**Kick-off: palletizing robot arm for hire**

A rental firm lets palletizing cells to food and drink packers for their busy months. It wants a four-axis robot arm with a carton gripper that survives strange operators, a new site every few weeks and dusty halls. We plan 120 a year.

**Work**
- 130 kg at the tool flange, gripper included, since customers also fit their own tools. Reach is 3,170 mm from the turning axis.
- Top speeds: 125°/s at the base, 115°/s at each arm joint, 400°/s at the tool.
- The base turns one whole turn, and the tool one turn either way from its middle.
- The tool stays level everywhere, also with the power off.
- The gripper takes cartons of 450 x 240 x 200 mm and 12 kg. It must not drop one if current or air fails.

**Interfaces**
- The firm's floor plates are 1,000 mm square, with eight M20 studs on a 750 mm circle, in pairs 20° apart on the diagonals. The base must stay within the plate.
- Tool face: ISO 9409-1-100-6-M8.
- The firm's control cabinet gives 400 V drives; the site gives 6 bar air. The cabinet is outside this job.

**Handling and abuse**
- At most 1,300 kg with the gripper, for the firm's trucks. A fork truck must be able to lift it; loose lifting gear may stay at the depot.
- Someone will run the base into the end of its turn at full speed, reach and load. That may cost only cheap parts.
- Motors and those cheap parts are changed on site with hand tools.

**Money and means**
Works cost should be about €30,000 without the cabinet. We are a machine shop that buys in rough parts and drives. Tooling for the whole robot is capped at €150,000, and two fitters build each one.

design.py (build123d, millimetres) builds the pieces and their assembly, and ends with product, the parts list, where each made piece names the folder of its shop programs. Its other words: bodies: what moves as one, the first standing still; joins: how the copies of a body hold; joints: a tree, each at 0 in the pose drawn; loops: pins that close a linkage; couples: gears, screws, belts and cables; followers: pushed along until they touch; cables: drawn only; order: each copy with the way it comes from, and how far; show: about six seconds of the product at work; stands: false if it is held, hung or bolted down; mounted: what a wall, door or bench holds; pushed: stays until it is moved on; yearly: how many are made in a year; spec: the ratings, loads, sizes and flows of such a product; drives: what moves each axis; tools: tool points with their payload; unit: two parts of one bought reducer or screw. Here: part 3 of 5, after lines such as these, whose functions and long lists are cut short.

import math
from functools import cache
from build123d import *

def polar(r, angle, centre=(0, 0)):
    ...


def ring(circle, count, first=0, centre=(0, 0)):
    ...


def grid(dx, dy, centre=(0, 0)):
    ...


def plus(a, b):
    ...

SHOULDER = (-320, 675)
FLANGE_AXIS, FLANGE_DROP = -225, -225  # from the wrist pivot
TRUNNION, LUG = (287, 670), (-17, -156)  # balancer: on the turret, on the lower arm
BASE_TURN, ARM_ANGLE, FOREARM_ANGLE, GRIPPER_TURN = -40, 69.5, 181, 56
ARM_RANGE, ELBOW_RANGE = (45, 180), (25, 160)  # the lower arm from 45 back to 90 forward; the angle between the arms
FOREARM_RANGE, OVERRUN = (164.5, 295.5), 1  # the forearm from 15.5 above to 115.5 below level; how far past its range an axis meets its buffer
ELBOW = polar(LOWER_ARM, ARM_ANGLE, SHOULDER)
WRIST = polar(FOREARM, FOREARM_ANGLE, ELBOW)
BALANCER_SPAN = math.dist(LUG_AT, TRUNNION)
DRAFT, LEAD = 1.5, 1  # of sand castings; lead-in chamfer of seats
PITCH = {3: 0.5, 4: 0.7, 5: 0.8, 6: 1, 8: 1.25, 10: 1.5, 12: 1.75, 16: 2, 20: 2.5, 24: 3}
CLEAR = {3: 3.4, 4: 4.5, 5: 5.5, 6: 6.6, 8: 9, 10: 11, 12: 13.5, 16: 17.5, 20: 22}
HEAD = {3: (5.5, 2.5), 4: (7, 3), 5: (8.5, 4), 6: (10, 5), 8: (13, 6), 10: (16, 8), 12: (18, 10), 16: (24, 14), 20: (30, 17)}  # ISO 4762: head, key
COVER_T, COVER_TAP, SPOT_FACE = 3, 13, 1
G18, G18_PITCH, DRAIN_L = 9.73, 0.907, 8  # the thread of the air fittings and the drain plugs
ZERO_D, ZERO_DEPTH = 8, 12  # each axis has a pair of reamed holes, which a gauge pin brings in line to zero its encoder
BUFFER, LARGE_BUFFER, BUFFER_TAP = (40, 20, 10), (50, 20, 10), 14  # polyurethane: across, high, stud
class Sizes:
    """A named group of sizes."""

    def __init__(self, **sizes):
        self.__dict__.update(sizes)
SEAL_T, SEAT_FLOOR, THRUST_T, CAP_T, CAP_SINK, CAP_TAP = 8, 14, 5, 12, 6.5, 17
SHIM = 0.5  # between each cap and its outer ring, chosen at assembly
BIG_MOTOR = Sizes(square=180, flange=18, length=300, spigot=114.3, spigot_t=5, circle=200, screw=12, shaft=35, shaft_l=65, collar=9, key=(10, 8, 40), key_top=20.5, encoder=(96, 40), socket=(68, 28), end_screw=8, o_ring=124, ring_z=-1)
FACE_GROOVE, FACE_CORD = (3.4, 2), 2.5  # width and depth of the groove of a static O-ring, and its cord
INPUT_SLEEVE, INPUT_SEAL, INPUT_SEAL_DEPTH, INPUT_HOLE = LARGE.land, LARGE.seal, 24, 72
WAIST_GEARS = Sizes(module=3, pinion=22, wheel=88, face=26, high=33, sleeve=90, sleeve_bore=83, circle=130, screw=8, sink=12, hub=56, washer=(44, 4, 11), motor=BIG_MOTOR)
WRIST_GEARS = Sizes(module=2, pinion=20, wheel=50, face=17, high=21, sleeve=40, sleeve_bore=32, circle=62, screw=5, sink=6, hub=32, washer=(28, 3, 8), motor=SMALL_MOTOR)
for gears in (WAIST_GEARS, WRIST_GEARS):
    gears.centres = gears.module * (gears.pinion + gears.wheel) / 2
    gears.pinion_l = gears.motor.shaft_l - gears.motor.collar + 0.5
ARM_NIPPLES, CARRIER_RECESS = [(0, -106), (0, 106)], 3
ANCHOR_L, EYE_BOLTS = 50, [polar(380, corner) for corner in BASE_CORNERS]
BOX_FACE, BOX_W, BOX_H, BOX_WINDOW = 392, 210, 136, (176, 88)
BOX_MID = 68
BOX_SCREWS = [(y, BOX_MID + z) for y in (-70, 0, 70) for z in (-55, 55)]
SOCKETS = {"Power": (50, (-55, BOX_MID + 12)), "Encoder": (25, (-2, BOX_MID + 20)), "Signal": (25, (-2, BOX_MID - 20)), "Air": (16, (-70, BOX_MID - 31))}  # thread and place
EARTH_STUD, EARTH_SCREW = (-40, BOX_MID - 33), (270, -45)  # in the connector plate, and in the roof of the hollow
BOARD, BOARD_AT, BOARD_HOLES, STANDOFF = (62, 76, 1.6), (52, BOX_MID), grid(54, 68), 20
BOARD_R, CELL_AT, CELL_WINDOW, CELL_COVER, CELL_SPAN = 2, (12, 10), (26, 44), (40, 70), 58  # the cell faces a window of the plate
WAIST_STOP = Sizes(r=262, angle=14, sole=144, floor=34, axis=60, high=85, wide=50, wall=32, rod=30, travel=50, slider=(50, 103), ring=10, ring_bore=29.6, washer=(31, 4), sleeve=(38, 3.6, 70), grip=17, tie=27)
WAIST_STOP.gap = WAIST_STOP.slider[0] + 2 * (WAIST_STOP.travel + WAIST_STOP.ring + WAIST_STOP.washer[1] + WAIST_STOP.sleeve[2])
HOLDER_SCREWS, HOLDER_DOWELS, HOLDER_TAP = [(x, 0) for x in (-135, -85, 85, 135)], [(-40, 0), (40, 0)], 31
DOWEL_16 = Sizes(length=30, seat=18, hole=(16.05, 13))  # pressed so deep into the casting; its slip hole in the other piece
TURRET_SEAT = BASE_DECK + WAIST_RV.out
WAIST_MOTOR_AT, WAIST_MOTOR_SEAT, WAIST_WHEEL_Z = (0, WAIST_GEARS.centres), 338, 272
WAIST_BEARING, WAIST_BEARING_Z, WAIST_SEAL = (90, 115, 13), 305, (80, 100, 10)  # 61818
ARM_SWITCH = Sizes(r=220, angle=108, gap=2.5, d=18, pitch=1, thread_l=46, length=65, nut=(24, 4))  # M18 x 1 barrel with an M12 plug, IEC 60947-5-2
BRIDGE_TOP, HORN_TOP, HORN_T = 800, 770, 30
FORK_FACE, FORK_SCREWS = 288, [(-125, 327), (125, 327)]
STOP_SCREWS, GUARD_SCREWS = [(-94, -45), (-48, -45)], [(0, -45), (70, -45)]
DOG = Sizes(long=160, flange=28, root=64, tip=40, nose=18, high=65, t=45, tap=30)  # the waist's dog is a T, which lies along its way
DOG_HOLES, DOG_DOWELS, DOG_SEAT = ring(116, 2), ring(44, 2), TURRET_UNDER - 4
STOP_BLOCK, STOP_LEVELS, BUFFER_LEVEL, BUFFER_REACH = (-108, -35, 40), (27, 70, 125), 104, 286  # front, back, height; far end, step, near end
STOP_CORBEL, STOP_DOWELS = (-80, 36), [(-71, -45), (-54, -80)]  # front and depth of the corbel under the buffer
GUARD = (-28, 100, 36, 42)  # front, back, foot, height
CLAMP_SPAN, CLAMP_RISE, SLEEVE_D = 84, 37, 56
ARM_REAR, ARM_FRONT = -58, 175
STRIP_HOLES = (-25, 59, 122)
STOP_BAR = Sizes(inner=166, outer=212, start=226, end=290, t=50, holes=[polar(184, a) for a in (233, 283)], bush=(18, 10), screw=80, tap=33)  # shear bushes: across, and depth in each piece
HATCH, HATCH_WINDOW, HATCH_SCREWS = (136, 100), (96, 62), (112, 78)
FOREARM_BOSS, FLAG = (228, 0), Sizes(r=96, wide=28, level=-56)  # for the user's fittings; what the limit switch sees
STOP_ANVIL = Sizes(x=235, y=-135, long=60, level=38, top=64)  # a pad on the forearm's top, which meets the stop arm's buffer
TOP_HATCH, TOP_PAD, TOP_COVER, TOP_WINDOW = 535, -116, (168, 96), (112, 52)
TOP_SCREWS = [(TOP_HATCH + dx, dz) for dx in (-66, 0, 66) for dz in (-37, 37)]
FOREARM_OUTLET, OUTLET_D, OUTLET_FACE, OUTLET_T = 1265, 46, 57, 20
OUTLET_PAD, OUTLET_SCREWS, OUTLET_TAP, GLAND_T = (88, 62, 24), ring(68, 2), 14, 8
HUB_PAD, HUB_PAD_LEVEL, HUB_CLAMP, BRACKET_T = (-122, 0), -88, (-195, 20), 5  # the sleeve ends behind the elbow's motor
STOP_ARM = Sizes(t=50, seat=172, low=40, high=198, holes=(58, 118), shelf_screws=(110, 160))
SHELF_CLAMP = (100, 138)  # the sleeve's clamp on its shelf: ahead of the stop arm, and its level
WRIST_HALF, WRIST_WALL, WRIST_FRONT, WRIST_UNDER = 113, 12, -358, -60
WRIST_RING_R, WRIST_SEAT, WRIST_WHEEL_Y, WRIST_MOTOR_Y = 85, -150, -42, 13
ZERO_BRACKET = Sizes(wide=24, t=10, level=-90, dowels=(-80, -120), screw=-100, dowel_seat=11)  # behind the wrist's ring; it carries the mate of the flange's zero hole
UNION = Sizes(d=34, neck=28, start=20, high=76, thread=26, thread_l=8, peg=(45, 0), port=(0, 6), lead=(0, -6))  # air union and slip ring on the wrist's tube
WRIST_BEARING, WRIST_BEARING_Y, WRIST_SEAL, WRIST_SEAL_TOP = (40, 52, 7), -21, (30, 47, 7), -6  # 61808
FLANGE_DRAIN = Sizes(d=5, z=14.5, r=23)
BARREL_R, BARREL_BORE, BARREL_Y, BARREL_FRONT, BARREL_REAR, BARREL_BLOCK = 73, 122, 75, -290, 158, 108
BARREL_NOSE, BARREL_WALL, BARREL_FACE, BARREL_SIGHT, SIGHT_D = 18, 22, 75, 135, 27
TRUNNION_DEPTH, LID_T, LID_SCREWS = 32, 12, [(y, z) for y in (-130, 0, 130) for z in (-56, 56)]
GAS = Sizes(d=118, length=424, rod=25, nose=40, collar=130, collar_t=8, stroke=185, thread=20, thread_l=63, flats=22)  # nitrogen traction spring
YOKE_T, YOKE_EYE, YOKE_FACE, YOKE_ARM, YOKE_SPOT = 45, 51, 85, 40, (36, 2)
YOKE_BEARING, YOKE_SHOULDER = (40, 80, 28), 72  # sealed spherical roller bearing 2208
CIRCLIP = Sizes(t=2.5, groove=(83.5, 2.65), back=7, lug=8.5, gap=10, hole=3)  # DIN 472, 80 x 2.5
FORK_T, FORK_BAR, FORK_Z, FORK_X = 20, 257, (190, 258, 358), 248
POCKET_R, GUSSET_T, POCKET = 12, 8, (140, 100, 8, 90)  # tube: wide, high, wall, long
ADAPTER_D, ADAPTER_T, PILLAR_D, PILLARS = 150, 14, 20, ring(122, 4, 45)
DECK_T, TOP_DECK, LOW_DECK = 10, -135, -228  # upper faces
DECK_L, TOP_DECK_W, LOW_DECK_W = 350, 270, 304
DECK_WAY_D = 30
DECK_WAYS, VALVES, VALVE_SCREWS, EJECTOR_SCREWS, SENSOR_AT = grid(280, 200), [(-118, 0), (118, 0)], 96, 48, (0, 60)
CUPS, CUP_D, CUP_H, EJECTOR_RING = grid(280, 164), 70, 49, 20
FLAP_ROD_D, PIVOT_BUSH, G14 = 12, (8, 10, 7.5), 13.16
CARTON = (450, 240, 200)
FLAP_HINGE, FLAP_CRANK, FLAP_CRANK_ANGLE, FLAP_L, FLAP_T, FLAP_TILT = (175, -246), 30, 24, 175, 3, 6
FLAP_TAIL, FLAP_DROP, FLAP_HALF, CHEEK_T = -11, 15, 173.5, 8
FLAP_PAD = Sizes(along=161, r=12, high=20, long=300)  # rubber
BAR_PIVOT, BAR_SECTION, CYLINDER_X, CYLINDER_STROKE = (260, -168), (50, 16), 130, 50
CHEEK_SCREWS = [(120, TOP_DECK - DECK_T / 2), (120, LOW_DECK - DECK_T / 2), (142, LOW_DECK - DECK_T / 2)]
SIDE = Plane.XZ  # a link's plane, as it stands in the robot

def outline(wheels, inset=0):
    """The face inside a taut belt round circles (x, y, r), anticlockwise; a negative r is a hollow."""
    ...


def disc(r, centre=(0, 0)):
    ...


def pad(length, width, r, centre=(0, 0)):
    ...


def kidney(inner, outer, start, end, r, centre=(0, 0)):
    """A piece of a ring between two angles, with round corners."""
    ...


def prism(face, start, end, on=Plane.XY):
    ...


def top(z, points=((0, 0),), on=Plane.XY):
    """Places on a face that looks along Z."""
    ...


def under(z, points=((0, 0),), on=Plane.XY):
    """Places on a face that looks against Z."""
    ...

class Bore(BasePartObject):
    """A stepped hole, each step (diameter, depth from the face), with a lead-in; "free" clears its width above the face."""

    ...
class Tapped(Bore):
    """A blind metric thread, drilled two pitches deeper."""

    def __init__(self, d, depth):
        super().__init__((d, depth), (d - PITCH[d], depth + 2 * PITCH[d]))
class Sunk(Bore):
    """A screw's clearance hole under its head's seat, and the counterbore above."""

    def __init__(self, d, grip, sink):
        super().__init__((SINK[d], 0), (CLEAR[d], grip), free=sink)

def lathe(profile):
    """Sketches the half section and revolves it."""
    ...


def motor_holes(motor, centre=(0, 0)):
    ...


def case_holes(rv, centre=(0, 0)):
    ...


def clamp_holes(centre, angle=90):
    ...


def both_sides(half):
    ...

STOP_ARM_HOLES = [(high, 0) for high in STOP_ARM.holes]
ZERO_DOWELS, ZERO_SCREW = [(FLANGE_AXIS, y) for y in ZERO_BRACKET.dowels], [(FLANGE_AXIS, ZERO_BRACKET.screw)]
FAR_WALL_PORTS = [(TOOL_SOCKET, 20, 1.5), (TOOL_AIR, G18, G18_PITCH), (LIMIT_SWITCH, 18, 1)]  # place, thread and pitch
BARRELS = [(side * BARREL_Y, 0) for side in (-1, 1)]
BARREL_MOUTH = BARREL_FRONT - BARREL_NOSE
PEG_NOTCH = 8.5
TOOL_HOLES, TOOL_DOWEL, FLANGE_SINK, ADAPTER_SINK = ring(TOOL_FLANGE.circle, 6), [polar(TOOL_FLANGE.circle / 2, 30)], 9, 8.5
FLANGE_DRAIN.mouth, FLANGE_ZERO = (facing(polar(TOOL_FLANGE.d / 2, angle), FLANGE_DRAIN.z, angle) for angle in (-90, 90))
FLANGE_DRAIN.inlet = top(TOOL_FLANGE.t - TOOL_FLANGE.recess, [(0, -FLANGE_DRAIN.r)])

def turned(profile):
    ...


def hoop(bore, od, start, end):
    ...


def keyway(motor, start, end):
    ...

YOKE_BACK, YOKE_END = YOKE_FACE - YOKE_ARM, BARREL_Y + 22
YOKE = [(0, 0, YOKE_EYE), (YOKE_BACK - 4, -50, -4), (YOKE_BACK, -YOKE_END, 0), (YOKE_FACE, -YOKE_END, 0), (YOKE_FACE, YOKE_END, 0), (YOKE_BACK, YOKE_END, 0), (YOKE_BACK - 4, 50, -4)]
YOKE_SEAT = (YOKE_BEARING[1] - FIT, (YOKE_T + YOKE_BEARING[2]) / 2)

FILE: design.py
STOP_ANGLE = ARM_RANGE[0] - OVERRUN
BUFFER_AT = plus(polar(ARM_REAR - BUFFER[1], STOP_ANGLE + 90, polar(BUFFER_REACH, STOP_ANGLE, SHOULDER)), (0, -BRIDGE_TOP))
STOP_SLOPE = [(BUFFER_AT[0] + (z - BUFFER_AT[1]) / math.tan(math.radians(STOP_ANGLE)), z) for z in (0, STOP_BLOCK[2])]
BUFFER_PLACE = Pos(BUFFER_AT[0], -BUFFER_LEVEL, BUFFER_AT[1]) * Rot(0, -STOP_ANGLE, 0)
DOG_SIDE = [(DOG.long / 2, DOG.flange + SPOT_FACE, 0), (DOG.root / 2 + 6, DOG.flange + SPOT_FACE + 6, -6), (DOG.tip / 2, DOG.high - DOG.nose, 0), (DOG.tip / 2, DOG.high, 0)]
HOLDER_END, SLIDER_SOLE = WAIST_STOP.gap / 2 + WAIST_STOP.wall, WAIST_STOP.floor + 0.5
HOLDER_AXIS, GUIDE_HOLE = [(0, WAIST_STOP.axis)], WAIST_STOP.rod + 0.25  # the next stock drill, for a bar that keeps its bright skin
HOLDER_ENDS = top(HOLDER_END, HOLDER_AXIS, Plane.YZ) + under(-HOLDER_END, HOLDER_AXIS, Plane.YZ)
GUIDE_BAR = [(0, 0), (WAIST_STOP.rod / 2, 0, 1), (WAIST_STOP.rod / 2, 2 * HOLDER_END, 1), (0, 2 * HOLDER_END)]
BAR_NOSES, NOSE = [(-CYLINDER_X, 0), (CYLINDER_X, 0)], 38
NOSE_HOLE = NOSE + 0.2


def make_yoke():
    with BuildPart() as yoke:
        extrude(outline(YOKE), YOKE_T / 2, both=True)
        with Locations(top(YOKE_T / 2)):
            Bore(YOKE_SEAT, (YOKE_SHOULDER, YOKE_T), lead=LEAD / 2)
        add(rod(CIRCLIP.groove[0], YOKE_BEARING[2] / 2, YOKE_BEARING[2] / 2 + CIRCLIP.groove[1]), mode=Mode.SUBTRACT)
        with Locations(under(YOKE_BACK, BARRELS, Plane.YZ)):
            Bore(YOKE_SPOT, (GAS.thread + 1, YOKE_ARM))
    return yoke.part


def make_stop_block():
    (front, back, high), (far, step, near) = STOP_BLOCK, STOP_LEVELS
    with BuildPart() as block:
        with BuildSketch(SIDE.offset(far)):
            Polygon((front, 0), (back, 0), (back, high), (front, high), align=None)
        extrude(amount=near - far)
        with BuildSketch(SIDE.offset(step)):
            Polygon((front, 0), *STOP_SLOPE, (front, high), align=None)
        extrude(amount=near - step, mode=Mode.SUBTRACT)
        with Locations(top(STOP_BLOCK[2], STOP_SCREWS)):
            Bore((CLEAR[12], STOP_BLOCK[2]))
        with Locations(under(0, STOP_DOWELS)):
            Bore(DOWEL_16.hole, (15.8, DOWEL_16.hole[1] + 2))
        with Locations(BUFFER_PLACE):
            Tapped(BUFFER[2], 13)
    return block.part


def stop_bar_face():
    return kidney(STOP_BAR.inner, STOP_BAR.outer, STOP_BAR.start, STOP_BAR.end, 4)


def make_stop_bar():
    with BuildPart() as bar:
        extrude(stop_bar_face(), STOP_BAR.t, dir=(0, 0, 1))
        with Locations(top(STOP_BAR.t, STOP_BAR.holes)):
            Bore((STOP_BAR.bush[0] + 0.05, STOP_BAR.bush[1] + 1), (CLEAR[12], STOP_BAR.t))
    return bar.part


STOP_ARM.back, STOP_ARM.tip = STOP_ARM.seat - STOP_BAR.t, STOP_ANVIL.level - LARGE_BUFFER[0] / 2
STOP_ARM.under = LARGE_BUFFER[1] - STOP_ANVIL.y - STOP_ANVIL.level * math.tan(math.radians(DRAFT))
STOP_ARM_BUFFER = under(STOP_ARM.under, [(0, STOP_ANVIL.level)], Plane.YZ)
STOP_ARM_TOP = Plane.YZ.offset(STOP_ARM.high)


def stop_arm_face(stock=0):
    arm, back = STOP_ARM, STOP_ARM.back - SPOT_FACE
    return outline([(arm.low, back, 0), (arm.under - 16, back - 16, -16), (arm.under, arm.tip, 0), (arm.high - 16, arm.tip, 0), (arm.high, 90, 0), (arm.high, arm.seat + stock, 0), (arm.low, arm.seat + stock, 0)])


def make_stop_arm():
    """X runs up from the forearm's middle line, and Z is the level."""
    with BuildPart() as arm:
        extrude(SIDE.location * stop_arm_face(), STOP_ARM.t / 2, both=True)
        with Locations(under(STOP_ARM.back, STOP_ARM_HOLES)):
            Sunk(12, STOP_BAR.t, SPOT_FACE)
        with Locations(top(STOP_ARM.seat, STOP_ARM_HOLES)):
            Bore((STOP_BAR.bush[0] + 0.05, STOP_BAR.bush[1] + 1))
        with Locations(STOP_ARM_BUFFER):
            Tapped(LARGE_BUFFER[2], BUFFER_TAP)
        with Locations(top(0, SHELF_SCREWS, STOP_ARM_TOP)):
            Tapped(6, CAP_TAP)
    return arm.part


def dog_face(stock=0):
    half = [(DOG.long / 2, -stock, 0), *DOG_SIDE]
    return outline(half + [(-x, z, r) for x, z, r in reversed(half)])


def make_waist_dog():
    """Its seat is at z = 0; the screws take the tipping, and two dowels the shear."""
    with BuildPart() as dog:
        extrude(SIDE.location * dog_face(), DOG.t / 2, both=True)
        with Locations(top(DOG.flange, DOG_HOLES)):
            Sunk(16, DOG.flange, SPOT_FACE)
        with Locations(under(0, DOG_DOWELS)):
            Bore(DOWEL_16.hole, (15.8, DOWEL_16.hole[1] + 2))
    return dog.part


def holder_face(stock=0):
    stop = WAIST_STOP
    return both_sides([(HOLDER_END, -stock), (HOLDER_END, stop.high), (stop.gap / 2, stop.high), (stop.gap / 2, stop.floor + stock)])


def make_stop_holder():
    """Its sole is at z = 0, and the guide bar lies along X."""
    stop = WAIST_STOP
    with BuildPart() as holder:
        extrude(SIDE.location * holder_face(), stop.wide / 2, both=True)
        with Locations(top(stop.grip, HOLDER_SCREWS)):
            Sunk(16, stop.grip, stop.floor - stop.grip)
        with Locations(top(stop.floor, HOLDER_DOWELS)):
            Bore((DOWEL_16.hole[0], stop.floor))
        with Locations(HOLDER_ENDS):
            Bore((GUIDE_HOLE, stop.wall))
    return holder.part


def make_stop_slider():
    """Drawn in its holder's coordinates; its sole bears on the holder's floor when the dog tips it."""
    long, crest = WAIST_STOP.slider
    with BuildPart() as slider:
        with BuildSketch(Plane.XY.offset(SLIDER_SOLE)):
            Rectangle(long, WAIST_STOP.wide)
        extrude(amount=crest - SLIDER_SOLE)
        with Locations(top(long / 2, HOLDER_AXIS, Plane.YZ)):
            Bore((GUIDE_HOLE, long))
    return slider.part


def make_guide_bar():
    with BuildPart() as bar:
        lathe(GUIDE_BAR)
        with Locations(under(0), top(2 * HOLDER_END)):
            Tapped(12, WAIST_STOP.tie + 3)
    return bar.part


def make_crush_sleeve():
    across, wall, long = WAIST_STOP.sleeve
    with BuildPart() as sleeve:
        with BuildSketch():
            Circle(across / 2)
            Circle(across / 2 - wall, mode=Mode.SUBTRACT)
        extrude(amount=long)
    return sleeve.part


def make_cylinder_bar():
    with BuildPart() as bar:
        Box(2 * FLAP_HALF, *BAR_SECTION)
        with Locations(top(BAR_SECTION[1] / 2, BAR_NOSES)):  # for the cylinders' M38 x 1.5 noses
            Bore((NOSE_HOLE, BAR_SECTION[1]))
        with Locations(top(FLAP_HALF, on=Plane.YZ), under(-FLAP_HALF, on=Plane.YZ)):
            Tapped(6, COVER_TAP)
    return bar.part


# ================================================================ sheet and plate
def flat(face, thickness, holes=(), windows=()):
    """A flat piece; holes: (diameter, points)."""
    with BuildPart() as piece:
        with BuildSketch():
            add(face)
            for d, points in holes:
                with Locations(points):
                    Circle(d / 2, mode=Mode.SUBTRACT)
            for window in windows:
                add(window, mode=Mode.SUBTRACT)
        extrude(amount=thickness)
    return piece.part


GROMMET_D, LEG_SCREWS = 46, ring(66, 2)
BOARD_POSTS = [plus(BOARD_AT, hole) for hole in BOARD_HOLES]
CELL_HATCH = (BOARD_AT[0] + CELL_AT[0], BOARD_AT[1] - CELL_AT[1])
CELL_SCREWS, KEY_WAY = ring(CELL_SPAN, 2, 90, CELL_HATCH), 10  # a long key reaches the flange's screws through both decks
STRIP = [(0, STRIP_HOLES[0], 14), (0, STRIP_HOLES[-1], 14)]
HUB_STRIP = [(*p, 13) for p in (*reversed(clamp_holes(HUB_PAD)), clamp_holes(HUB_CLAMP, 0)[1])]
GUSSET = [(0, 0), (70, 0), (70, 8), (8, FORK_Z[2] - FORK_Z[0] - POCKET[1] - 2), (0, FORK_Z[2] - FORK_Z[0] - POCKET[1] - 2)]
CHEEK_PLATE = [(118, -140, 9), (118, -233, 9), (*FLAP_HINGE, 13), (207, -243, -18), (*BAR_PIVOT, 20), (165, -143, 12)]
LOW_DECK_TAPS = [hole for cup in CUPS for hole in ring(EJECTOR_SCREWS, 2, 90, cup)]
TOP_DECK_TAPS = [hole for valve in VALVES for hole in ring(VALVE_SCREWS, 2, 90, valve)]


def make_hatch_cover():
    return flat(pad(*HATCH, 20), COVER_T, [(CLEAR[6], grid(*HATCH_SCREWS))])


def make_harness_cover():
    return flat(pad(*HATCH, 20), COVER_T, [(CLEAR[6], grid(*HATCH_SCREWS)), (GROMMET_D, [(0, 0)])])


def make_top_cover():
    return flat(pad(*TOP_COVER, 8, (TOP_HATCH, 0)), BRACKET_T, [(CLEAR[6], TOP_SCREWS)])


def make_leg_cover():
    return flat(pad(88, 64, 28), COVER_T, [(CLEAR[6], LEG_SCREWS)])


def make_sleeve_strip():
    return flat(outline(STRIP), COVER_T, [(CLEAR[6], [(0, y) for y in STRIP_HOLES])])


def make_hub_strip():
    return flat(outline(HUB_STRIP), BRACKET_T, [(CLEAR[6], clamp_holes(HUB_PAD) + clamp_holes(HUB_CLAMP, 0))])


def make_connector_plate():
    return flat(pad(BOX_W - 4, BOX_H - 8, 6, (0, BOX_MID)), COVER_T, [(CLEAR[6], BOX_SCREWS), *[(thread + 0.5, [at]) for thread, at in SOCKETS.values()], (6, [EARTH_STUD]), (3, BOARD_POSTS + CELL_SCREWS)],
                [pad(*CELL_WINDOW, 6, CELL_HATCH)])


def make_battery_cover():
    return flat(pad(*CELL_COVER, 6, CELL_HATCH), COVER_T, [(CLEAR[3], CELL_SCREWS)])


def make_encoder_board():
    """Joins the four encoders to their socket, and keeps their counts from a 3.6 V cell."""
    return flat(pad(*BOARD[:2], BOARD_R), BOARD[2], [(3.2, BOARD_HOLES)])


def make_balancer_lid():
    return flat(pad(2 * (BARREL_Y + BARREL_R), 2 * BARREL_R, 8), LID_T, [(CLEAR[10], LID_SCREWS), (24, BARRELS)])  # the springs are charged through it


ZERO_EYE = [(FLANGE_AXIS, FLANGE_DROP + FLANGE_DRAIN.z)]


def make_zero_bracket():
    """The gauge pin goes through its eye into the tool flange's rim, when the gripper stands square to the arm."""
    ends = [(*at, ZERO_BRACKET.wide / 2) for at in (ZERO_DOWELS[0], ZERO_EYE[0])]
    return flat(outline(ends), ZERO_BRACKET.t, [(8.05, ZERO_DOWELS), (CLEAR[8], ZERO_SCREW), (ZERO_D, ZERO_EYE)])


def make_fork_plate():
    low, mid, high = FORK_Z
    inner, outer = FORK_X - POCKET[3] / 2, FORK_X + POCKET[3] / 2
    half = [(inner - 10, mid - 10, -10), (inner + 4, low + 4, 4), (outer - 4, low + 4, 4), (outer - 4, low + POCKET[1] + 4, 4), (FORK_BAR + 20, low + POCKET[1] + 20, -12), (FORK_BAR + 2, high - 6, 6)]
    return flat(outline(half + [(-x, y, r) for x, y, r in reversed(half)]), FORK_T, [(CLEAR[20], FORK_SCREWS)])


def make_fork_gusset():
    return flat(Face(Wire.make_polygon(GUSSET)), GUSSET_T)


def make_fork_pocket():
    wide, high, wall, long = POCKET
    with BuildPart() as pocket:
        with BuildSketch(Plane.YZ):
            RectangleRounded(wide, high, POCKET_R)
            RectangleRounded(wide - 2 * wall, high - 2 * wall, POCKET_R - wall, mode=Mode.SUBTRACT)
        extrude(amount=long / 2, both=True)
    return pocket.part


def make_gripper_cheek():
    return flat(outline(CHEEK_PLATE), CHEEK_T, [(CLEAR[5], CHEEK_SCREWS), (PIVOT_BUSH[1], [FLAP_HINGE, BAR_PIVOT])])


def deck_end_holes(screws):
    points = [(side * y, DECK_T / 2) for y, _ in screws for side in (-1, 1)]
    return top(DECK_L / 2, points, Plane.YZ) + under(-DECK_L / 2, points, Plane.YZ)


def deck(width, screws, holes, windows):
    with BuildPart() as piece:
        add(flat(pad(DECK_L, width, 3), DECK_T, holes, windows))
        with Locations(deck_end_holes(screws)):
            Tapped(5, 15)
    return piece.part


def make_top_deck():
    return deck(TOP_DECK_W, CHEEK_SCREWS[:1], [(CLEAR[8], PILLARS), (5, TOP_DECK_TAPS), (DECK_WAY_D, DECK_WAYS), (50, [(0, 0)]), (KEY_WAY, TOOL_HOLES)], [pad(130, 44, 12, (0, side * 96)) for side in (-1, 1)])


def make_low_deck():
    return deck(LOW_DECK_W, CHEEK_SCREWS[1:], [(G14, CUPS), (4, LOW_DECK_TAPS), (18, [SENSOR_AT]), (KEY_WAY, TOOL_HOLES[1:3])], [pad(200, 130, 16, (0, -45)), pad(200, 44, 12, (0, 110))])  # cups: G1/4


def angle_section(thickness, foot, leg):
    """A right-angle bend of one thickness' radius: outer corner at the origin, foot along X, leg along Y."""
    t = thickness
    return outline([(2 * t, 2 * t, 2 * t), (foot, 0, 0), (foot, t, 0), (2 * t, 2 * t, -t), (t, leg, 0), (0, leg, 0)])


GUARD_BACK = STOP_SCREWS[0][1] + 20
GUARD_TIES = [(x, 28) for x in (-5, 36, 77)]


def make_cable_guard():
    """The shoulder motor's cables are tied to it."""
    front, back, foot, high = GUARD
    with BuildPart() as guard:
        extrude(Plane((back, GUARD_BACK, 0), (0, -1, 0), (-1, 0, 0)).location * angle_section(COVER_T, foot, high), back - front, dir=(-1, 0, 0))
        with Locations(top(COVER_T, GUARD_SCREWS)):
            Bore((CLEAR[6], COVER_T))
        with Locations(under(-GUARD_BACK, GUARD_TIES, SIDE)):
            Bore((6, COVER_T))
    return guard.part


SHELF_SCREWS = [(0, level) for level in STOP_ARM.shelf_screws]
SHELF = [(*SHELF_SCREWS[0], 12), (*clamp_holes(SHELF_CLAMP, 0)[0], 14), (*SHELF_SCREWS[1], 12)]


def make_sleeve_shelf():
    """It lies on the stop arm, and carries a clamp for the sleeve."""
    return flat(outline(SHELF), BRACKET_T, [(CLEAR[6], SHELF_SCREWS + clamp_holes(SHELF_CLAMP, 0))])


FLAP_PIN = polar(FLAP_CRANK, FLAP_CRANK_ANGLE - FLAP_TILT)
FLAP_SIDE = [(FLAP_TAIL, -FLAP_DROP - 1, 0), (FLAP_L, -FLAP_DROP - 1, 0), (FLAP_L, 2, 0), (72, 25, -20), (FLAP_PIN[0] + 2, FLAP_PIN[1], 11), (FLAP_TAIL, 12, 0)]
FLAP_HOLE, FLAP_WINDOWS = 6.1, [((x, 95), (88, 100)) for x in (-104, 0, 104)]


def make_flap():
    """Its hinge is the X axis."""
    t = FLAP_T
    with BuildPart() as flap:
        with BuildSketch(Plane.XZ.offset(-FLAP_L)):
            with Locations((0, 40 - FLAP_DROP)):
                RectangleRounded(2 * FLAP_HALF, 80, 2 * t)
                RectangleRounded(2 * (FLAP_HALF - t), 80 - 2 * t, t, mode=Mode.SUBTRACT)
        extrude(amount=FLAP_L - FLAP_TAIL)
        add(prism(outline(FLAP_SIDE), -FLAP_HALF - 1, FLAP_HALF + 1, Plane.YZ), mode=Mode.INTERSECT)
        add([prism(pad(*size, 12, centre), -FLAP_DROP - 1, 0) for centre, size in FLAP_WINDOWS], mode=Mode.SUBTRACT)
        with Locations(top(FLAP_HALF, [(0, 0), FLAP_PIN], Plane.YZ)):
            Bore((FLAP_HOLE, 2 * FLAP_HALF))
    return flap.part


# ================================================================ bought pieces
def hexagon(across, start, end):
    return prism(Face(Wire.make_polygon(ring(across / math.cos(math.pi / 6), 6))), start, end)


def rod(d, start, end, centre=(0, 0), on=Plane.XY):
    return prism(disc(d / 2, centre), start, end, on)


def cap_screw(d, length):
    head, key = HEAD[d]
    with BuildPart() as screw:
        lathe([(0, -length), (d / 2, -length, 0.1 * d), (d / 2, 0), (head / 2, 0), (head / 2, d, 0.1 * d), (0, d)])
        add(hexagon(key, 0.45 * d, d), mode=Mode.SUBTRACT)
    return screw.part


def button_screw(length):
    """ISO 7380, M6."""
    with BuildPart() as screw:
        lathe([(0, -length), (3, -length, 0.6), (3, 0), (5.25, 0), (5.25, 0.5), (4.7, 1.4), (3.7, 2.5), (2.4, 3.3), (0, 3.3)])
        add(hexagon(4, 1.3, 3.3), mode=Mode.SUBTRACT)
    return screw.part


def shoulder_screw():
    """ISO 7379, 8 x 10, M6; z = 0 at the shoulder's end."""
    with BuildPart() as screw:
        lathe([(0, -11), (3, -11, 0.6), (3, 0), (3.99, 0), (3.99, 10), (6.5, 10), (6.5, 15.5, 0.6), (0, 15.5)])
        add(hexagon(4, 12.2, 15.5), mode=Mode.SUBTRACT)
    return screw.part


def nut(d, across, high):
    with BuildPart() as piece:
        add(hexagon(across, 0, high))
        add(rod(d, 0, high), mode=Mode.SUBTRACT)
    return piece.part


def dowel(d, length):
    return turned([(0, 0), (d / 2, 0, 0.1 * d), (d / 2, length, 0.1 * d), (0, length)])


def anchor_stud():
    # It goes on 200 into the floor, which holds it; only the part above is drawn
    return turned([(0, -ANCHOR_L), (10, -ANCHOR_L, 0.6), (10, 0), (0, 0)])


def plain_ring(bore, od, length, chamfer=0):
    corner = (chamfer,) if chamfer else ()
    return turned([(bore / 2, 0), (od / 2, 0, *corner), (od / 2, length, *corner), (bore / 2, length)])


def spherical_ring(inner):
    """The inner ring is drawn with its two rows of rollers and its seals; its middle is at z = 0."""
    bore, od, width = YOKE_BEARING
    with BuildPart() as piece:
        with Locations((0, 0, -width / 2)):
            add(hoop(bore, od, 0, width))
        Sphere(0.45 * od - 0.04 * inner, mode=Mode.INTERSECT if inner else Mode.SUBTRACT)
    return piece.part


def circlip():
    """Sprung into its groove; it thins toward its lugs, whose gap is at -Y."""
    outer, holes = CIRCLIP.groove[0] / 2, CIRCLIP.gap + 2 * CIRCLIP.hole
    with BuildPart() as clip:
        with BuildSketch():
            Circle(outer)
            with Locations((0, -0.2 * CIRCLIP.back)):
                Circle(outer - 0.8 * CIRCLIP.back, mode=Mode.SUBTRACT)
            add(kidney(outer - CIRCLIP.lug + 0.5, outer - 0.5, 252, 288, 1.5))
            Rectangle(CIRCLIP.gap, 2 * outer, align=(Align.CENTER, Align.MAX), mode=Mode.SUBTRACT)
            with Locations(ring(holes, 2, 0, (0, CIRCLIP.lug - CIRCLIP.hole - outer))):
                Circle(CIRCLIP.hole / 2, mode=Mode.SUBTRACT)
        extrude(amount=CIRCLIP.t)
    return clip.part


def flanged_bush():
    """Its flange bears on the housing at z = 0."""
    bore, od, length = PIVOT_BUSH
    return turned([(bore / 2 + 0.01, 1 - length), (od / 2, 1 - length, 0.4), (od / 2, 0), (7.5, 0), (7.5, 1), (bore / 2 + 0.01, 1)])


def shim_ring(pivot):
    return plain_ring(pivot.shoulder, pivot.od - 0.24, SHIM)


def slotted_nut(pivot):
    with BuildPart() as piece:
        lathe([(pivot.bore / 2, 0), (pivot.nut / 2, 0, 3), (pivot.nut / 2, pivot.nut_t, 0.5), (pivot.bore / 2, pivot.nut_t)])
        with PolarLocations(pivot.nut / 2, 4):
            Box(5, 6, 3 * pivot.nut_t, mode=Mode.SUBTRACT)
    return piece.part


def eye_bolt():
    """DIN 580, M16."""
    with BuildPart() as bolt:
        lathe([(0, -27), (8, -27, 1.5), (8, 0), (17.5, 0), (17.5, 5), (10, 12), (0, 12)])
        with Locations(Pos(0, 0, 31.5) * Rot(0, 90, 0)):
            Torus(24.5, 7)
    return bolt.part


def grease_nipple():
    with BuildPart() as nipple:
        add(hexagon(7, 0, 3))
        lathe([(0, -5.5), (3, -5.5), (3, 3), (2.2, 6), (3.25, 8), (2, 11), (0, 11)])
    return nipple.part


def grease_plug():
    with BuildPart() as plug:
        add(hexagon(8, 1, 5))
        lathe([(0, -6), (3, -6, 0.5), (3, 0), (5, 0), (5, 2), (0, 2)])
    return plug.part


def drain_plug():
    """DIN 906, R 1/8; its top is at z = 0."""
    with BuildPart() as plug:
        lathe([(0, -DRAIN_L), (G18 / 2, -DRAIN_L, 0.6), (G18 / 2, 0), (0, 0)])
        add(hexagon(5, -4, 0), mode=Mode.SUBTRACT)
    return plug.part


def sight_plug():
    """DIN 908, M27 x 2."""
    with BuildPart() as plug:
        lathe([(0, -16), (SIGHT_D / 2, -16, 1.2), (SIGHT_D / 2, 0), (16, 0), (16, 4, 0.6), (0, 4)])
        add(hexagon(12, -4, 4), mode=Mode.SUBTRACT)
    return plug.part


def race(pivot, z):
    """The outer raceway's radius; the outer ring's back is at z = 0."""
    return pivot.race[0] + (pivot.race[1] - pivot.race[0]) * z / pivot.c


def taper_outer(pivot):
    return turned([(race(pivot, 0), 0), (pivot.od / 2, 0, 0.8), (pivot.od / 2, pivot.c), (race(pivot, pivot.c), pivot.c)])


def taper_inner(pivot):
    """The inner ring with its rollers and cage as one cone; the cage stands out of the cup."""
    low, high, rib, cage = pivot.t - pivot.b, pivot.c - 1.5, pivot.nut / 2 - 2, pivot.shoulder / 2 - 1
    return turned([(pivot.bore / 2, low), (pivot.plate[0] / 2 + 1, low), (pivot.plate[0] / 2 + 1, low + 1.5), (race(pivot, low + 1.5) - 0.04, low + 1.5), (race(pivot, high) - 0.04, high),
                   (cage, high), (cage, pivot.t - 1), (rib, pivot.t - 1), (rib, pivot.t), (pivot.bore / 2, pivot.t, 0.8)])


def ball_ring(bore, od, width, inner):
    mid, deep = od / 2 - (od - bore) / 7, (od - bore) / 16
    race = [(mid, width), (mid, 0.8 * width), (mid + deep, width / 2), (mid, 0.2 * width), (mid, 0)]
    if inner:
        return turned([(bore / 2, 0), (bore / 2, width), *[(r - 0.05 - deep * (z in (0, width)), z) for r, z in race]])
    return turned([(od / 2, 0), (od / 2, width), *race])


def lip_seal(shaft, od, width):
    """Its air side is at z = 0."""
    r, big = shaft / 2, od / 2
    return turned([(r + 1, 0), (big, 0), (big, width), (big - 1.8, width), (big - 1.8, 1.8), (r + 3, 1.8), (r + 3, 0.85 * width), (r + 1, 0.85 * width), (r, 0.7 * width), (r, 0.55 * width), (r + 1, 0.4 * width)])


def o_ring(bore, cord):
    with BuildPart() as piece:
        Torus((bore + cord) / 2, cord / 2)
    return piece.part


def cap_ring(pivot):
    return pivot.od - 3


def tapped_list(d, points, z, depth, pitch=None, male=False):
    return [{"male": male, "d": d, "pitch": pitch or PITCH[d], "from": [x, y, z], "to": [x, y, z - depth]} for x, y in points]


# ---------------------------------------------------------------- servo motors: flange at z = 0, shaft toward +Z
SIGNAL_THREAD = 17


def face_groove(d, z):
    return hoop(d - FACE_GROOVE[0], d + FACE_GROOVE[0], z - FACE_GROOVE[1], z)


def motor_levels(motor):
    """Front and back of the rotor's room, and front of the brake's."""
    return -motor.flange - 0.08 * motor.length, -0.7 * motor.length, -0.76 * motor.length


def motor_case(motor):
    front, back, brake = motor_levels(motor)
    across = motor.circle - HEAD[motor.screw][0] - 2
    with BuildPart() as case:
        extrude(pad(motor.square, motor.square, 0.06 * motor.square), motor.flange, dir=(0, 0, -1))
        with BuildSketch(Plane.XY.offset(-motor.flange)):
            Rectangle(motor.square - 4, motor.square - 4)
            Rectangle(across, across, rotation=45, mode=Mode.INTERSECT)
        extrude(amount=motor.flange - motor.length)
        add([rod(motor.spigot - 0.03, 0, motor.spigot_t), rod(motor.socket[1], -motor.length, -motor.length - 14, (motor.socket[0], 0))])
        add([rod(0.56 * motor.square, front, back), rod(0.5 * motor.square, brake, -motor.length), rod(motor.shaft + 7.1, motor.spigot_t, -motor.length)], mode=Mode.SUBTRACT)
        if motor is BIG_MOTOR:
            add(face_groove(motor.o_ring + FACE_CORD, 0), mode=Mode.SUBTRACT)
        with Locations(top(0, motor_holes(motor))):
            Bore((CLEAR[motor.screw], motor.flange))
    return case.part


def key_face(motor):
    width, _, length = motor.key
    mid = (motor.collar + motor.shaft_l) / 2 + 2
    return outline([(0, mid - (length - width) / 2, width / 2), (0, mid + (length - width) / 2, width / 2)])


def motor_key(motor):
    with BuildPart() as key:
        add(prism(key_face(motor), motor.key_top - motor.key[1], motor.key_top, Plane.YZ))
    return key.part


def motor_rotor(motor):
    front, back, _ = motor_levels(motor)
    neck, core = motor.shaft / 2 + 3.5, 0.28 * motor.square - 0.6
    with BuildPart() as rotor:
        lathe([(0, motor.shaft_l), (motor.shaft / 2, motor.shaft_l, 1), (motor.shaft / 2, motor.collar), (neck, motor.collar), (neck, front - 0.1), (core, front - 0.1), (core, back + 0.1), (neck, back + 0.1),
               (neck, -motor.length + 1), (5, -motor.length + 1), (5, -motor.length - 10), (0, -motor.length - 10)])
        add(motor_key(motor), mode=Mode.SUBTRACT)
        with Locations(top(motor.shaft_l)):
            Tapped(motor.end_screw, 3 * motor.end_screw)
    return rotor.part


def motor_brake(motor):
    return turned([(motor.shaft / 2 + 4, motor_levels(motor)[2]), (0.25 * motor.square, motor_levels(motor)[2]), (0.25 * motor.square, -motor.length), (motor.shaft / 2 + 4, -motor.length)])


def motor_encoder(motor):
    r, low = motor.encoder[0] / 2, -motor.length - motor.encoder[1]
    return turned([(0, low - 14), (SIGNAL_THREAD / 2, low - 14), (SIGNAL_THREAD / 2, low), (r, low, 3), (r, -motor.length), (6, -motor.length), (6, -motor.length - 11), (0, -motor.length - 11)])


def plug_outlet(thread):
    return (1.5 * thread, 0, 14 + 0.5 * thread)


def elbow_plug(thread):
    """A keyed right-angle plug, screwed on at z = 0 to 12; its lead leaves along X."""
    reach, _, high = plug_outlet(thread)
    with BuildPart() as plug:
        lathe([(thread / 2, 0), (0.64 * thread, 0), (0.64 * thread, 14), (0.55 * thread, 15), (0.55 * thread, high + 0.5 * thread, 3), (0, high + 0.5 * thread), (0, 13), (thread / 2, 13)])
        add(rod(0.8 * thread, 0, reach, (0, high), Plane.YZ))
    return plug.part


# ---------------------------------------------------------------- cycloidal reducers
CASE_RING_Z, CASE_GROOVE = -11, 3


def case_ring(rv):
    """The bore of the O-ring on the case's pilot."""
    return round(rv.pilot - 2 * FACE_CORD)


def reducer_case(rv):
    bore, pins, body = rv.carrier / 2 + 0.05, rv.carrier / 2 - 8, rv.circle / 2 - HEAD[rv.screw][0] / 2 - 2
    with BuildPart() as case:
        lathe([(bore, -rv.pilot_l), (rv.pilot / 2 - 0.02, -rv.pilot_l, 1), (rv.pilot / 2 - 0.02, 0), (rv.flange / 2, 0, 1), (rv.flange / 2, rv.t, 1), (body, rv.t), (body, rv.case, 2), (bore, rv.case), (bore, rv.case - 18), (pins, rv.case - 18), (pins, 0), (bore, 0)])
        add(hoop(rv.pilot - 2 * FACE_GROOVE[1], rv.pilot + 2, CASE_RING_Z - CASE_GROOVE / 2, CASE_RING_Z + CASE_GROOVE / 2), mode=Mode.SUBTRACT)
        with Locations(top(rv.t, case_holes(rv))):
            Bore((CLEAR[rv.screw], rv.t))
    return case.part


def carrier_ring(rv):
    """The bore of the O-ring in the carrier's face, inside its screws."""
    return 2 * round(math.hypot(*rv.holes[0]) - rv.out_screw - 4)


def reducer_carrier(rv, gears=None):
    r, pins = rv.carrier / 2 - 0.02, rv.carrier / 2 - 8.05
    centre = [(rv.hollow / 2, rv.out), (rv.hollow / 2, -rv.back)]
    if gears:  # the seat of the centre gear
        seat = gears.sleeve / 2 + 4.05
        centre = [(rv.hollow / 2, rv.out), (rv.hollow / 2, 20.05), (seat + 4, 20.05), (seat + 4, 7.95), (seat, 7.95), (seat, -rv.back)]
    with BuildPart() as carrier:
        lathe([(r, -rv.back), (r, -0.05), (pins, -0.05), (pins, rv.case - 17.95), (r, rv.case - 17.95), (r, rv.out, 1), *centre])
        add([face_groove(carrier_ring(rv) + FACE_CORD, rv.out), rod(carrier_ring(rv) - 6, rv.out - CARRIER_RECESS, rv.out)], mode=Mode.SUBTRACT)
        with Locations(top(rv.out, rv.holes)):
            Tapped(rv.out_screw, 1.75 * rv.out_screw + 2)
        if not gears:  # three planets on their crankshafts
            planets = ring(rv.planet + 31, 3, 35)
            add([rod(34, -rv.back + 1, -rv.back - 20, centre) for centre in planets] + [rod(rv.planet, -rv.back - 2, -rv.back - 16, centre) for centre in planets])
    return carrier.part


def input_gear():
    """Supplied with the reducer, and bored to the motor's shaft; drawn in the motor's coordinates."""
    motor = BIG_MOTOR
    with BuildPart() as gear:
        lathe([(motor.shaft / 2 + 0.01, 12), (INPUT_SLEEVE / 2, 12, 1), (INPUT_SLEEVE / 2, motor.shaft_l + 3, 2), (15, motor.shaft_l + 3), (15, motor.shaft_l + 29, 1), (7, motor.shaft_l + 29), (7, motor.shaft_l + 20),
               (4.5, motor.shaft_l + 20), (4.5, motor.shaft_l), (motor.shaft / 2 + 0.01, motor.shaft_l)])
        add(keyway(motor, 12, motor.shaft_l - 2), mode=Mode.SUBTRACT)
    return gear.part


def centre_gear(gears):
    """The hollow input of a reducer; the wheel is screwed to its flange at z = -seat."""
    r, flange, seat = gears.sleeve / 2, gears.circle / 2 + gears.screw + 2, gears.seat
    with BuildPart() as gear:
        lathe([(gears.sleeve_bore / 2, -seat - gears.high - gears.bearing[2]), (r, -seat - gears.high - gears.bearing[2], 0.8), (r, -seat), (flange, -seat), (flange, 12 - seat), (r + 4, 12 - seat), (r + 4, 8), (r + 8, 8), (r + 8, 20), (gears.sleeve_bore / 2, 20)])
        with Locations(under(-seat, ring(gears.circle, 6))):
            Bore((gears.screw, 12))
    return gear.part


WAIST_GEARS.bearing, WRIST_GEARS.bearing = WAIST_BEARING, WRIST_BEARING

WAIST_GEARS.seat, WRIST_GEARS.seat = WAIST_WHEEL_Z - TURRET_SEAT, WRIST_WHEEL_Y - WRIST_SEAT

# ---------------------------------------------------------------- balancer springs: front shoulder at z = 0, rod toward +Z
GAS_SEAT = BARREL_REAR - GAS.length
GAS_ROOM = (-60, -60 - GAS.stroke - 30)
BALANCER_SHORT = math.dist(SHOULDER, TRUNNION) - math.hypot(*LUG)
GAS_ROD_END = BALANCER_SPAN - YOKE_FACE + GAS_SEAT


def gas_spring_tube():
    rear, nose, collar = -GAS.length, GAS_SEAT - BARREL_MOUTH, GAS.collar / 2 - 0.06
    return turned([(GAS.rod / 2 + 0.05, nose), (GAS.nose / 2 - 0.03, nose, 1), (GAS.nose / 2 - 0.03, 0), (GAS.d / 2, 0, 3), (GAS.d / 2, rear + GAS.collar_t), (collar, rear + GAS.collar_t, 0.5), (collar, rear, 0.5),
                   (0, rear), (0, GAS_ROOM[1]), (50, GAS_ROOM[1]), (50, GAS_ROOM[0]), (GAS.rod / 2 + 0.05, GAS_ROOM[0])])


def gas_spring_rod():
    piston, end = GAS_ROOM[1] + 5 + BALANCER_SPAN - BALANCER_SHORT, GAS_ROD_END + GAS.thread_l
    with BuildPart() as piece:
        lathe([(0, piston), (49.95, piston), (49.95, piston + 30), (GAS.rod / 2, piston + 30), (GAS.rod / 2, GAS_ROD_END), (GAS.thread / 2, GAS_ROD_END), (GAS.thread / 2, end, 1.5), (0, end)])
        with Locations((0, 0, GAS_ROD_END - 14)), GridLocations(GAS.flats + 4, 0, 2, 1):  # spanner flats
            Box(4, GAS.rod, 16, mode=Mode.SUBTRACT)
    return piece.part


def stop_buffer(across, high, stud):
    return turned([(0, -10), (stud / 2, -10), (stud / 2, 0), (across / 2, 0), (across / 2, high, 2), (0, high)])


# ---------------------------------------------------------------- harness fittings
def sleeve_clamp():
    # Two halves, with ribs that grip the sleeve's corrugation; drawn as one plain ring
    with BuildPart() as clamp:
        extrude(pad(26, CLAMP_SPAN + 18, 6), 6, dir=(0, 0, 1))
        add([rod(SLEEVE_D + 12, -13, 13, (0, CLAMP_RISE), Plane.YZ), prism(pad(26, 40, 1), 0, 14)])
        add(rod(SLEEVE_D + 2, -13, 13, (0, CLAMP_RISE), Plane.YZ), mode=Mode.SUBTRACT)
        with Locations(top(6, clamp_holes((0, 0)))):
            Bore((CLEAR[6], 6))
    return clamp.part


def grommet(hole, plate):
    r = hole / 2
    return turned([(r - 4, -3, 1), (r + 3, -3, 1), (r + 3, 0), (r, 0), (r, plate), (r + 3, plate), (r + 3, plate + 3, 1), (r - 4, plate + 3, 1)])


def barbed_grommet(hole, plate):
    """For a thick plate: its cone leads the way through the hole, and springs out behind it."""
    r = hole / 2
    return turned([(r - 4, -5), (r - 1.5, -5), (r + 1, -1), (r + 1, 0), (r, 0), (r, plate), (r + 3, plate), (r + 3, plate + 3, 1), (r - 4, plate + 3, 1)])


def bell_mouth(hole, length):
    """A liner that is pushed into a hole up to its flange, at z = 0; cables slide over its flared mouth."""
    r = hole / 2
    with BuildPart() as liner:
        lathe([(r - 3, -length), (r, -length, 0.6), (r, 0), (r + 5, 0), (r + 5, 8), (r - 3, 8)])
        fillet(edges().filter_by(GeomType.CIRCLE).group_by(Axis.Z)[-1].sort_by(SortBy.RADIUS)[0], 6)
    return liner.part


BRAID_D, BRAID_PITCH, CLIP_RISE = 18, 20, 33  # the two braided sleeves between forearm and wrist


def outlet_gland():
    """Two halves with a rubber insert, which grips both braids as they are screwed down at z = 0; drawn as one piece"""
    with BuildPart() as gland:
        extrude(pad(OUTLET_PAD[0] - 4, OUTLET_PAD[1] - 6, OUTLET_PAD[2]), GLAND_T, dir=(0, 0, 1))
        add(rod(OUTLET_D - 2, -GLAND_T, 0))
        with Locations(top(GLAND_T, ring(BRAID_PITCH, 2, 90))):
            Bore((BRAID_D, 2 * GLAND_T))
        with Locations(top(GLAND_T, OUTLET_SCREWS)):
            Bore((CLEAR[6], GLAND_T))
    return gland.part


def pipe_clip():
    """Rubber-lined, for both braids, with a tapped boss that bears on the wall at z = 0; its bores lie along X."""
    bores = ring(BRAID_PITCH, 2, 90, (0, CLIP_RISE))
    with BuildPart() as clip:
        add([prism(outline([(*at, BRAID_D / 2 + 3) for at in bores]), -10, 10, Plane.YZ), rod(12, 0, 13)])
        add([*[rod(BRAID_D, -10, 10, at, Plane.YZ) for at in bores], rod(6, 0, 11)], mode=Mode.SUBTRACT)
    return clip.part


TOOL_THREAD, LEAD_THREAD, LEAD_PLUG_L = 23, 12, 32


def tool_socket():
    """Its flange bears on the wall at z = 0."""
    r = FAR_WALL_PORTS[0][1] / 2
    return turned([(0, -22), (r - 3, -22), (r - 3, -11), (r, -11), (r, 0), (r + 5, 0), (r + 5, 4), (TOOL_THREAD / 2, 4), (TOOL_THREAD / 2, 18), (0, 18)])


def union_rotor():
    """Its shoulder bears on the wrist's tube at z = 0; the gripper's tube and lead leave below."""
    r, neck = UNION.thread / 2, UNION.neck / 2
    with BuildPart() as rotor:
        lathe([(0, -UNION.thread_l), (r, -UNION.thread_l, 0.6), (r, 0), (neck, 0), (neck, UNION.start - 1), (8, UNION.start - 1), (8, UNION.start + 20), (10, UNION.start + 20), (10, UNION.start + 26), (0, UNION.start + 26)])
        with Locations((0, 0, 8)), GridLocations(0, UNION.neck, 1, 2):  # spanner flats
            Box(UNION.neck, 4, 10, mode=Mode.SUBTRACT)
        with Locations(under(-UNION.thread_l, [UNION.port])):
            Bore((8, PORT_DEPTH))
    return rotor.part


def union_stator():
    """A forked tab rides on a peg in the deck, and holds it against turning only."""
    r, (peg, _) = UNION.d / 2, UNION.peg
    with BuildPart() as stator:
        lathe([(8.05, UNION.start - 0.95), (r, UNION.start - 0.95), (r, UNION.high, 1), (0, UNION.high), (0, UNION.start + 26.05), (10.05, UNION.start + 26.05), (10.05, UNION.start + 19.95), (8.05, UNION.start + 19.95)])
        add([prism(pad(3, 18, 0.5, (r, 0)), 2, UNION.start + 10), prism(pad(peg + 10 - r, 18, 0.5, ((peg + 7 + r) / 2, 0)), 2, 5), rod(13, UNION.high, UNION.high + PORT_DEPTH, UNION.port)])
        add(prism(outline([(peg - 2, 0, PEG_NOTCH / 2), (peg + 12, 0, PEG_NOTCH / 2)]), 2, 5), mode=Mode.SUBTRACT)
        with Locations(top(UNION.high + PORT_DEPTH, [UNION.port])):
            Bore((8, PORT_DEPTH))
    return stator.part


def lead_plug():
    """Moulded on its lead, and screwed on at z = 0 to 8."""
    return turned([(LEAD_THREAD / 2, 0), (7.5, 0), (7.5, 12), (6, 14), (4.5, LEAD_PLUG_L), (0, LEAD_PLUG_L), (0, 8), (LEAD_THREAD / 2, 8)])


def limit_switch():
    reach = WRIST_HALF + FLAG.level - 3
    return turned([(0, -reach), (9, -reach, 0.5), (9, 0), (12, 0), (12, 4), (8, 4), (8, 14, 2), (0, 14)])


def shoulder_switch():
    """Its sensing face lies at z = 0, and its plug's thread at the other end."""
    r, thread, length = ARM_SWITCH.d / 2, ARM_SWITCH.thread_l, ARM_SWITCH.length
    return turned([(0, 0), (r, 0, 0.5), (r, thread), (r - 1, thread), (r - 1, length - 9, 1), (LEAD_THREAD / 2, length - 9), (LEAD_THREAD / 2, length, 0.5), (0, length)])


def panel_socket(thread):
    """Its flange bears on the plate at z = 0."""
    r = thread / 2
    with BuildPart() as socket:
        lathe([(0, -22), (r - 3, -22), (r - 3, -14), (r, -14), (r, 0), (r + 4, 0), (r + 4, 3), (r - 1, 3), (r - 1, 18, 0.8), (r - 3, 18), (r - 3, 6), (0, 6)])
        with Locations((r - 3.5, 0, 12)):  # key
            Box(2, 2.5, 12)
    return socket.part


def air_socket():
    r = SOCKETS["Air"][0] / 2
    return turned([(3, 0), (4, 0), (4, -22), (r - 1, -22), (r - 1, -14), (r, -14), (r, 0), (r + 3, 0), (r + 3, 4), (r - 1, 4), (r - 1, 24, 0.8), (4, 24), (4, 4), (3, 4)])


LUG_T, LUG_END = 1.7, (18, 0, 2.75)


def earth_lug():
    """Its wire leaves along X."""
    with BuildPart() as lug:
        extrude(outline([(0, 0, 5), (10, 0, 2.5)]), LUG_T, dir=(0, 0, 1))
        add(rod(5.5, 10, LUG_END[0], LUG_END[1:], Plane.YZ))
        add(rod(6.4, 0, LUG_T), mode=Mode.SUBTRACT)
    return lug.part


def standoff():
    with BuildPart() as piece:
        add([hexagon(5.5, 0, STANDOFF), rod(3, 0, -COVER_T)])
        add(rod(3, STANDOFF, STANDOFF - 7), mode=Mode.SUBTRACT)
    return piece.part


# ---------------------------------------------------------------- pneumatics
CYLINDER_L, CYLINDER_PORTS, CYLINDER_R, CYLINDER_ROD = 135, (-10, -125), 23, Sizes(d=16, out=63, thread=24)
FLAP_PIN_AT = polar(FLAP_CRANK, FLAP_CRANK_ANGLE, FLAP_HINGE)
CYLINDER_SPAN, EYE_SHANK = math.dist(BAR_PIVOT, FLAP_PIN_AT), 50
CYLINDER_LEAN = math.degrees(math.atan2(BAR_PIVOT[0] - FLAP_PIN_AT[0], BAR_PIVOT[1] - FLAP_PIN_AT[1]))
VALVE_H, VALVE_SLICES = 52, (-30, -10, 10, 30)  # across the block: a cylinder's valve, the ejectors' valves, the supply, the other cylinder's valve
VALVE_PORTS, VALVE_END, VALVE_LEADS = [(x, y) for x in (-12, 12) for y in VALVE_SLICES], 36, [(y, VALVE_H - 18) for y in (-10, 10)]
EJECTOR_H, ELBOW_END, PORT_DEPTH = 46, (23.5, 0, 15), 8


def air_cylinder():
    """Nose shoulder at z = 0, rod toward +Z, ports toward +Y."""
    r, gland, rear = CYLINDER_R, CYLINDER_ROD.d / 2 + 0.05, -CYLINDER_L
    with BuildPart() as body:
        lathe([(gland, 26), (NOSE / 2, 26, 0.9), (NOSE / 2, 0), (r, 0, 0.5), (r, -18, 0.5), (21, -18), (21, rear + 18), (r, rear + 18, 0.5), (r, rear, 1), (0, rear), (0, rear + 18), (20, rear + 18), (20, -18), (gland, -18)])
        with Locations(under(-r, [(0, z) for z in CYLINDER_PORTS], SIDE)):
            Bore((G14, 7.5))
    return body.part


def air_cylinder_rod():
    low, high, r, neck = 18.05 - CYLINDER_L, -18.05 - CYLINDER_STROKE, CYLINDER_ROD.d / 2, CYLINDER_ROD.out - CYLINDER_ROD.thread - 1
    return turned([(0, low), (19.95, low), (19.95, high), (r, high), (r, neck), (6, neck), (6, CYLINDER_ROD.out, 0.8), (0, CYLINDER_ROD.out)])


def rod_eye():
    """The eye's axis is X; its shank takes the rod from -Z."""
    with BuildPart() as eye:
        add([rod(32, -6, 6, on=Plane.YZ), rod(17.5, -EYE_SHANK, -12), rod(22, -EYE_SHANK, 6 - EYE_SHANK), rod(15, -8, 8, on=Plane.YZ)])
        add([rod(12.04, -8, 8, on=Plane.YZ), rod(12, -EYE_SHANK, -28)], mode=Mode.SUBTRACT)
    return eye.part


def air_elbow(throttle=False):
    thread, deep, across = (G14, 7, 17) if throttle else (G18, 5, 13)
    with BuildPart() as elbow:
        add([rod(thread, -deep, 0), hexagon(across, 0, 5), rod(12, 5, ELBOW_END[2]), rod(14.5, -7, ELBOW_END[0], ELBOW_END[1:], Plane.YZ)])
        if throttle:  # its needle screw and lock nut
            add([hexagon(10, ELBOW_END[2] + 6, ELBOW_END[2] + 11), rod(7, ELBOW_END[2] + 11, ELBOW_END[2] + 18)])
        add([rod(5.6, -deep, ELBOW_END[2]), rod(8, 0, ELBOW_END[0], ELBOW_END[1:], Plane.YZ)], mode=Mode.SUBTRACT)
    return elbow.part


def valve_block():
    with BuildPart() as block:
        extrude(pad(56, VALVE_SCREWS + 14, 4), 8, dir=(0, 0, 1))
        add([prism(pad(56, 84, 2), 8, 26)] + [prism(pad(2 * VALVE_END, 18, 2, (0, y)), 26, VALVE_H - 10) for y in VALVE_SLICES] + [prism(pad(44, 80, 3), 30, VALVE_H - 8)])
        add([rod(LEAD_THREAD, -VALVE_END - 9, VALVE_END + 9, centre, Plane.YZ) for centre in VALVE_LEADS])  # four sockets
        add([rod(14, VALVE_H - 8, VALVE_H, port) for port in VALVE_PORTS])
        with Locations(top(VALVE_H, VALVE_PORTS)):
            Bore((8, PORT_DEPTH))
        with Locations(top(8, ring(VALVE_SCREWS, 2, 90))):
            Bore((CLEAR[5], 8))
    return block.part


def port_plug():
    return turned([(0, -PORT_DEPTH), (4, -PORT_DEPTH, 0.6), (4, 4), (5.5, 4), (5.5, 14, 1), (0, 14)])


def ejector():
    with BuildPart() as block:
        extrude(pad(44, EJECTOR_SCREWS + 12, 3), 6, dir=(0, 0, 1))
        add([prism(pad(44, 38, 3), 6, EJECTOR_H), rod(14, EJECTOR_H, EJECTOR_H + PORT_DEPTH), rod(22, 0, 34, (0, 28), Plane.YZ), prism(pad(16, 15, 2, (-28, 0)), 12, EJECTOR_H - 4)])  # with silencer and release valve
        with Locations(top(6, ring(EJECTOR_SCREWS, 2, 90))):
            Bore((CLEAR[4], 6))
        add([rod(6, 0, EJECTOR_H), rod(8, EJECTOR_H, EJECTOR_H + PORT_DEPTH), rod(6, 0, 34, (0, 28), Plane.YZ), face_groove(EJECTOR_RING + FACE_CORD, FACE_GROOVE[1])], mode=Mode.SUBTRACT)
    return block.part


def cup_fitting():
    with BuildPart() as fitting:
        add([rod(G14, 0, 9.5), hexagon(17, -6, 0), rod(12, -15, -6)])
        add(rod(6, -15, 9.5), mode=Mode.SUBTRACT)
    return fitting.part


def suction_cup():
    r = CUP_D / 2
    return turned([(6, -6), (10, -6), (10, -15), (r - 2.5, -23, 2), (r - 2.5, -27, 2), (r - 13, -34), (r, -47), (r, -CUP_H), (r - 2.5, -CUP_H), (r - 16.5, -34), (r - 6, -25), (6, -17.5)])


PAD_CENTRE = (FLAP_PAD.along, FLAP_PAD.r - FLAP_PAD.high - FLAP_DROP)


def flap_pad():
    """A D-section, drawn in its flap's coordinates."""
    back = [(FLAP_PAD.along + side * FLAP_PAD.r, -FLAP_DROP, 0) for side in (1, -1)]
    with BuildPart() as strip:
        extrude(Plane.YZ.location * outline([(*PAD_CENTRE, FLAP_PAD.r), *back]), FLAP_PAD.long / 2, both=True)
    return strip.part


def carton_sensor():
    return turned([(0, -18), (9, -18), (9, 0), (12, 0), (12, 4), (9, 4), (9, 40, 2), (0, 40)])


def carton():
    with BuildPart() as box:
        Box(*CARTON, align=(Align.CENTER, Align.CENTER, Align.MAX))
        with Locations((0, 0, -CARTON[2] / 2)):
            Box(*(size - 8 for size in CARTON), mode=Mode.SUBTRACT)
    return box.part


# ================================================================ assembly, in its order
PLACES, BODIES, JOINS = {}, {}, []
EAR_WASHER = (13, 37, 3)
UP, NEAR = [0, 0, 1], [0, -1, 0]


def xyz(vector):
    return [round(v, 10) for v in vector]


def moved(on, at=(0, 0), z=0, turn=0, flip=False):
    return Plane(on.location * Pos(*at, z) * Rot(180 * flip, 0, 0) * Rot(0, 0, turn))


def put(piece, body, places, travel, way=None, pressed_in=None):
    """A step that brings copies of a piece onto a body, from so far along their own Z or along "way"."""
    places = [places.location] if isinstance(places, Plane) else places
    known = PLACES.setdefault(piece, [])
    names = [f"{piece}-{len(known) + k + 1}" for k in range(len(places))]
    known += places
    BODIES.setdefault(body, []).extend(names)
    JOINS.extend([name, pressed_in, "press"] for name in names if pressed_in)
    return {"put": names, "from": xyz(Vector(way or Plane(places[0]).z_dir) * math.copysign(1, travel)), "travel": abs(travel)}


def as_one(*steps):
    """The parts of a bought unit go in together."""
    return {**steps[0], "put": [name for step in steps for name in step["put"]]}


def group(name, steps, way, travel):
    return [{"group": name, "steps": steps}, {"put": ["@" + name], "from": xyz(way), "travel": travel}]


def screws(d, length, body, places, sunk=0):
    return put(f"Screw M{d}x{length}", body, places, length + sunk + 10)


def cover(piece, body, on, holes):
    return [put(piece, body, on, 40), put("Button screw", body, top(COVER_T, holes, on), 25)]


def clamp(body, on, length):
    return [put("Sleeve clamp", body, on, 40), screws(6, length, body, top(6, clamp_holes((0, 0)), on))]


def clamp_on_sheet(body, on):
    return [*clamp(body, on, 20), put("Lock nut", body, under(-BRACKET_T, clamp_holes((0, 0)), on), 20)]


def drain(body, place, sunk=1):
    return put("Drain plug", body, [place * Pos(0, 0, -sunk)], 30)


def ear_screw(body, places, length=20):
    return [step for place in places for step in (put("Ear washer", body, [place], 10), screws(12, length, body, [place * Pos(0, 0, EAR_WASHER[2])]))]


def grease_ports(body, places, travel):
    return [put(piece, body, [place], travel) for piece, place in zip(("Grease nipple", "Grease plug"), places)]


ON_BASE, ON_TURRET = moved(Plane.XY, turn=BASE_TURN), Plane.XY
ON_ARM, ON_HEAD = moved(SIDE, SHOULDER, 0, ARM_ANGLE), moved(SIDE, ELBOW, 0, ARM_ANGLE)
ON_FOREARM, ON_PLATE, ON_WRIST = moved(SIDE, ELBOW, 0, FOREARM_ANGLE), moved(SIDE, ELBOW), moved(SIDE, WRIST)
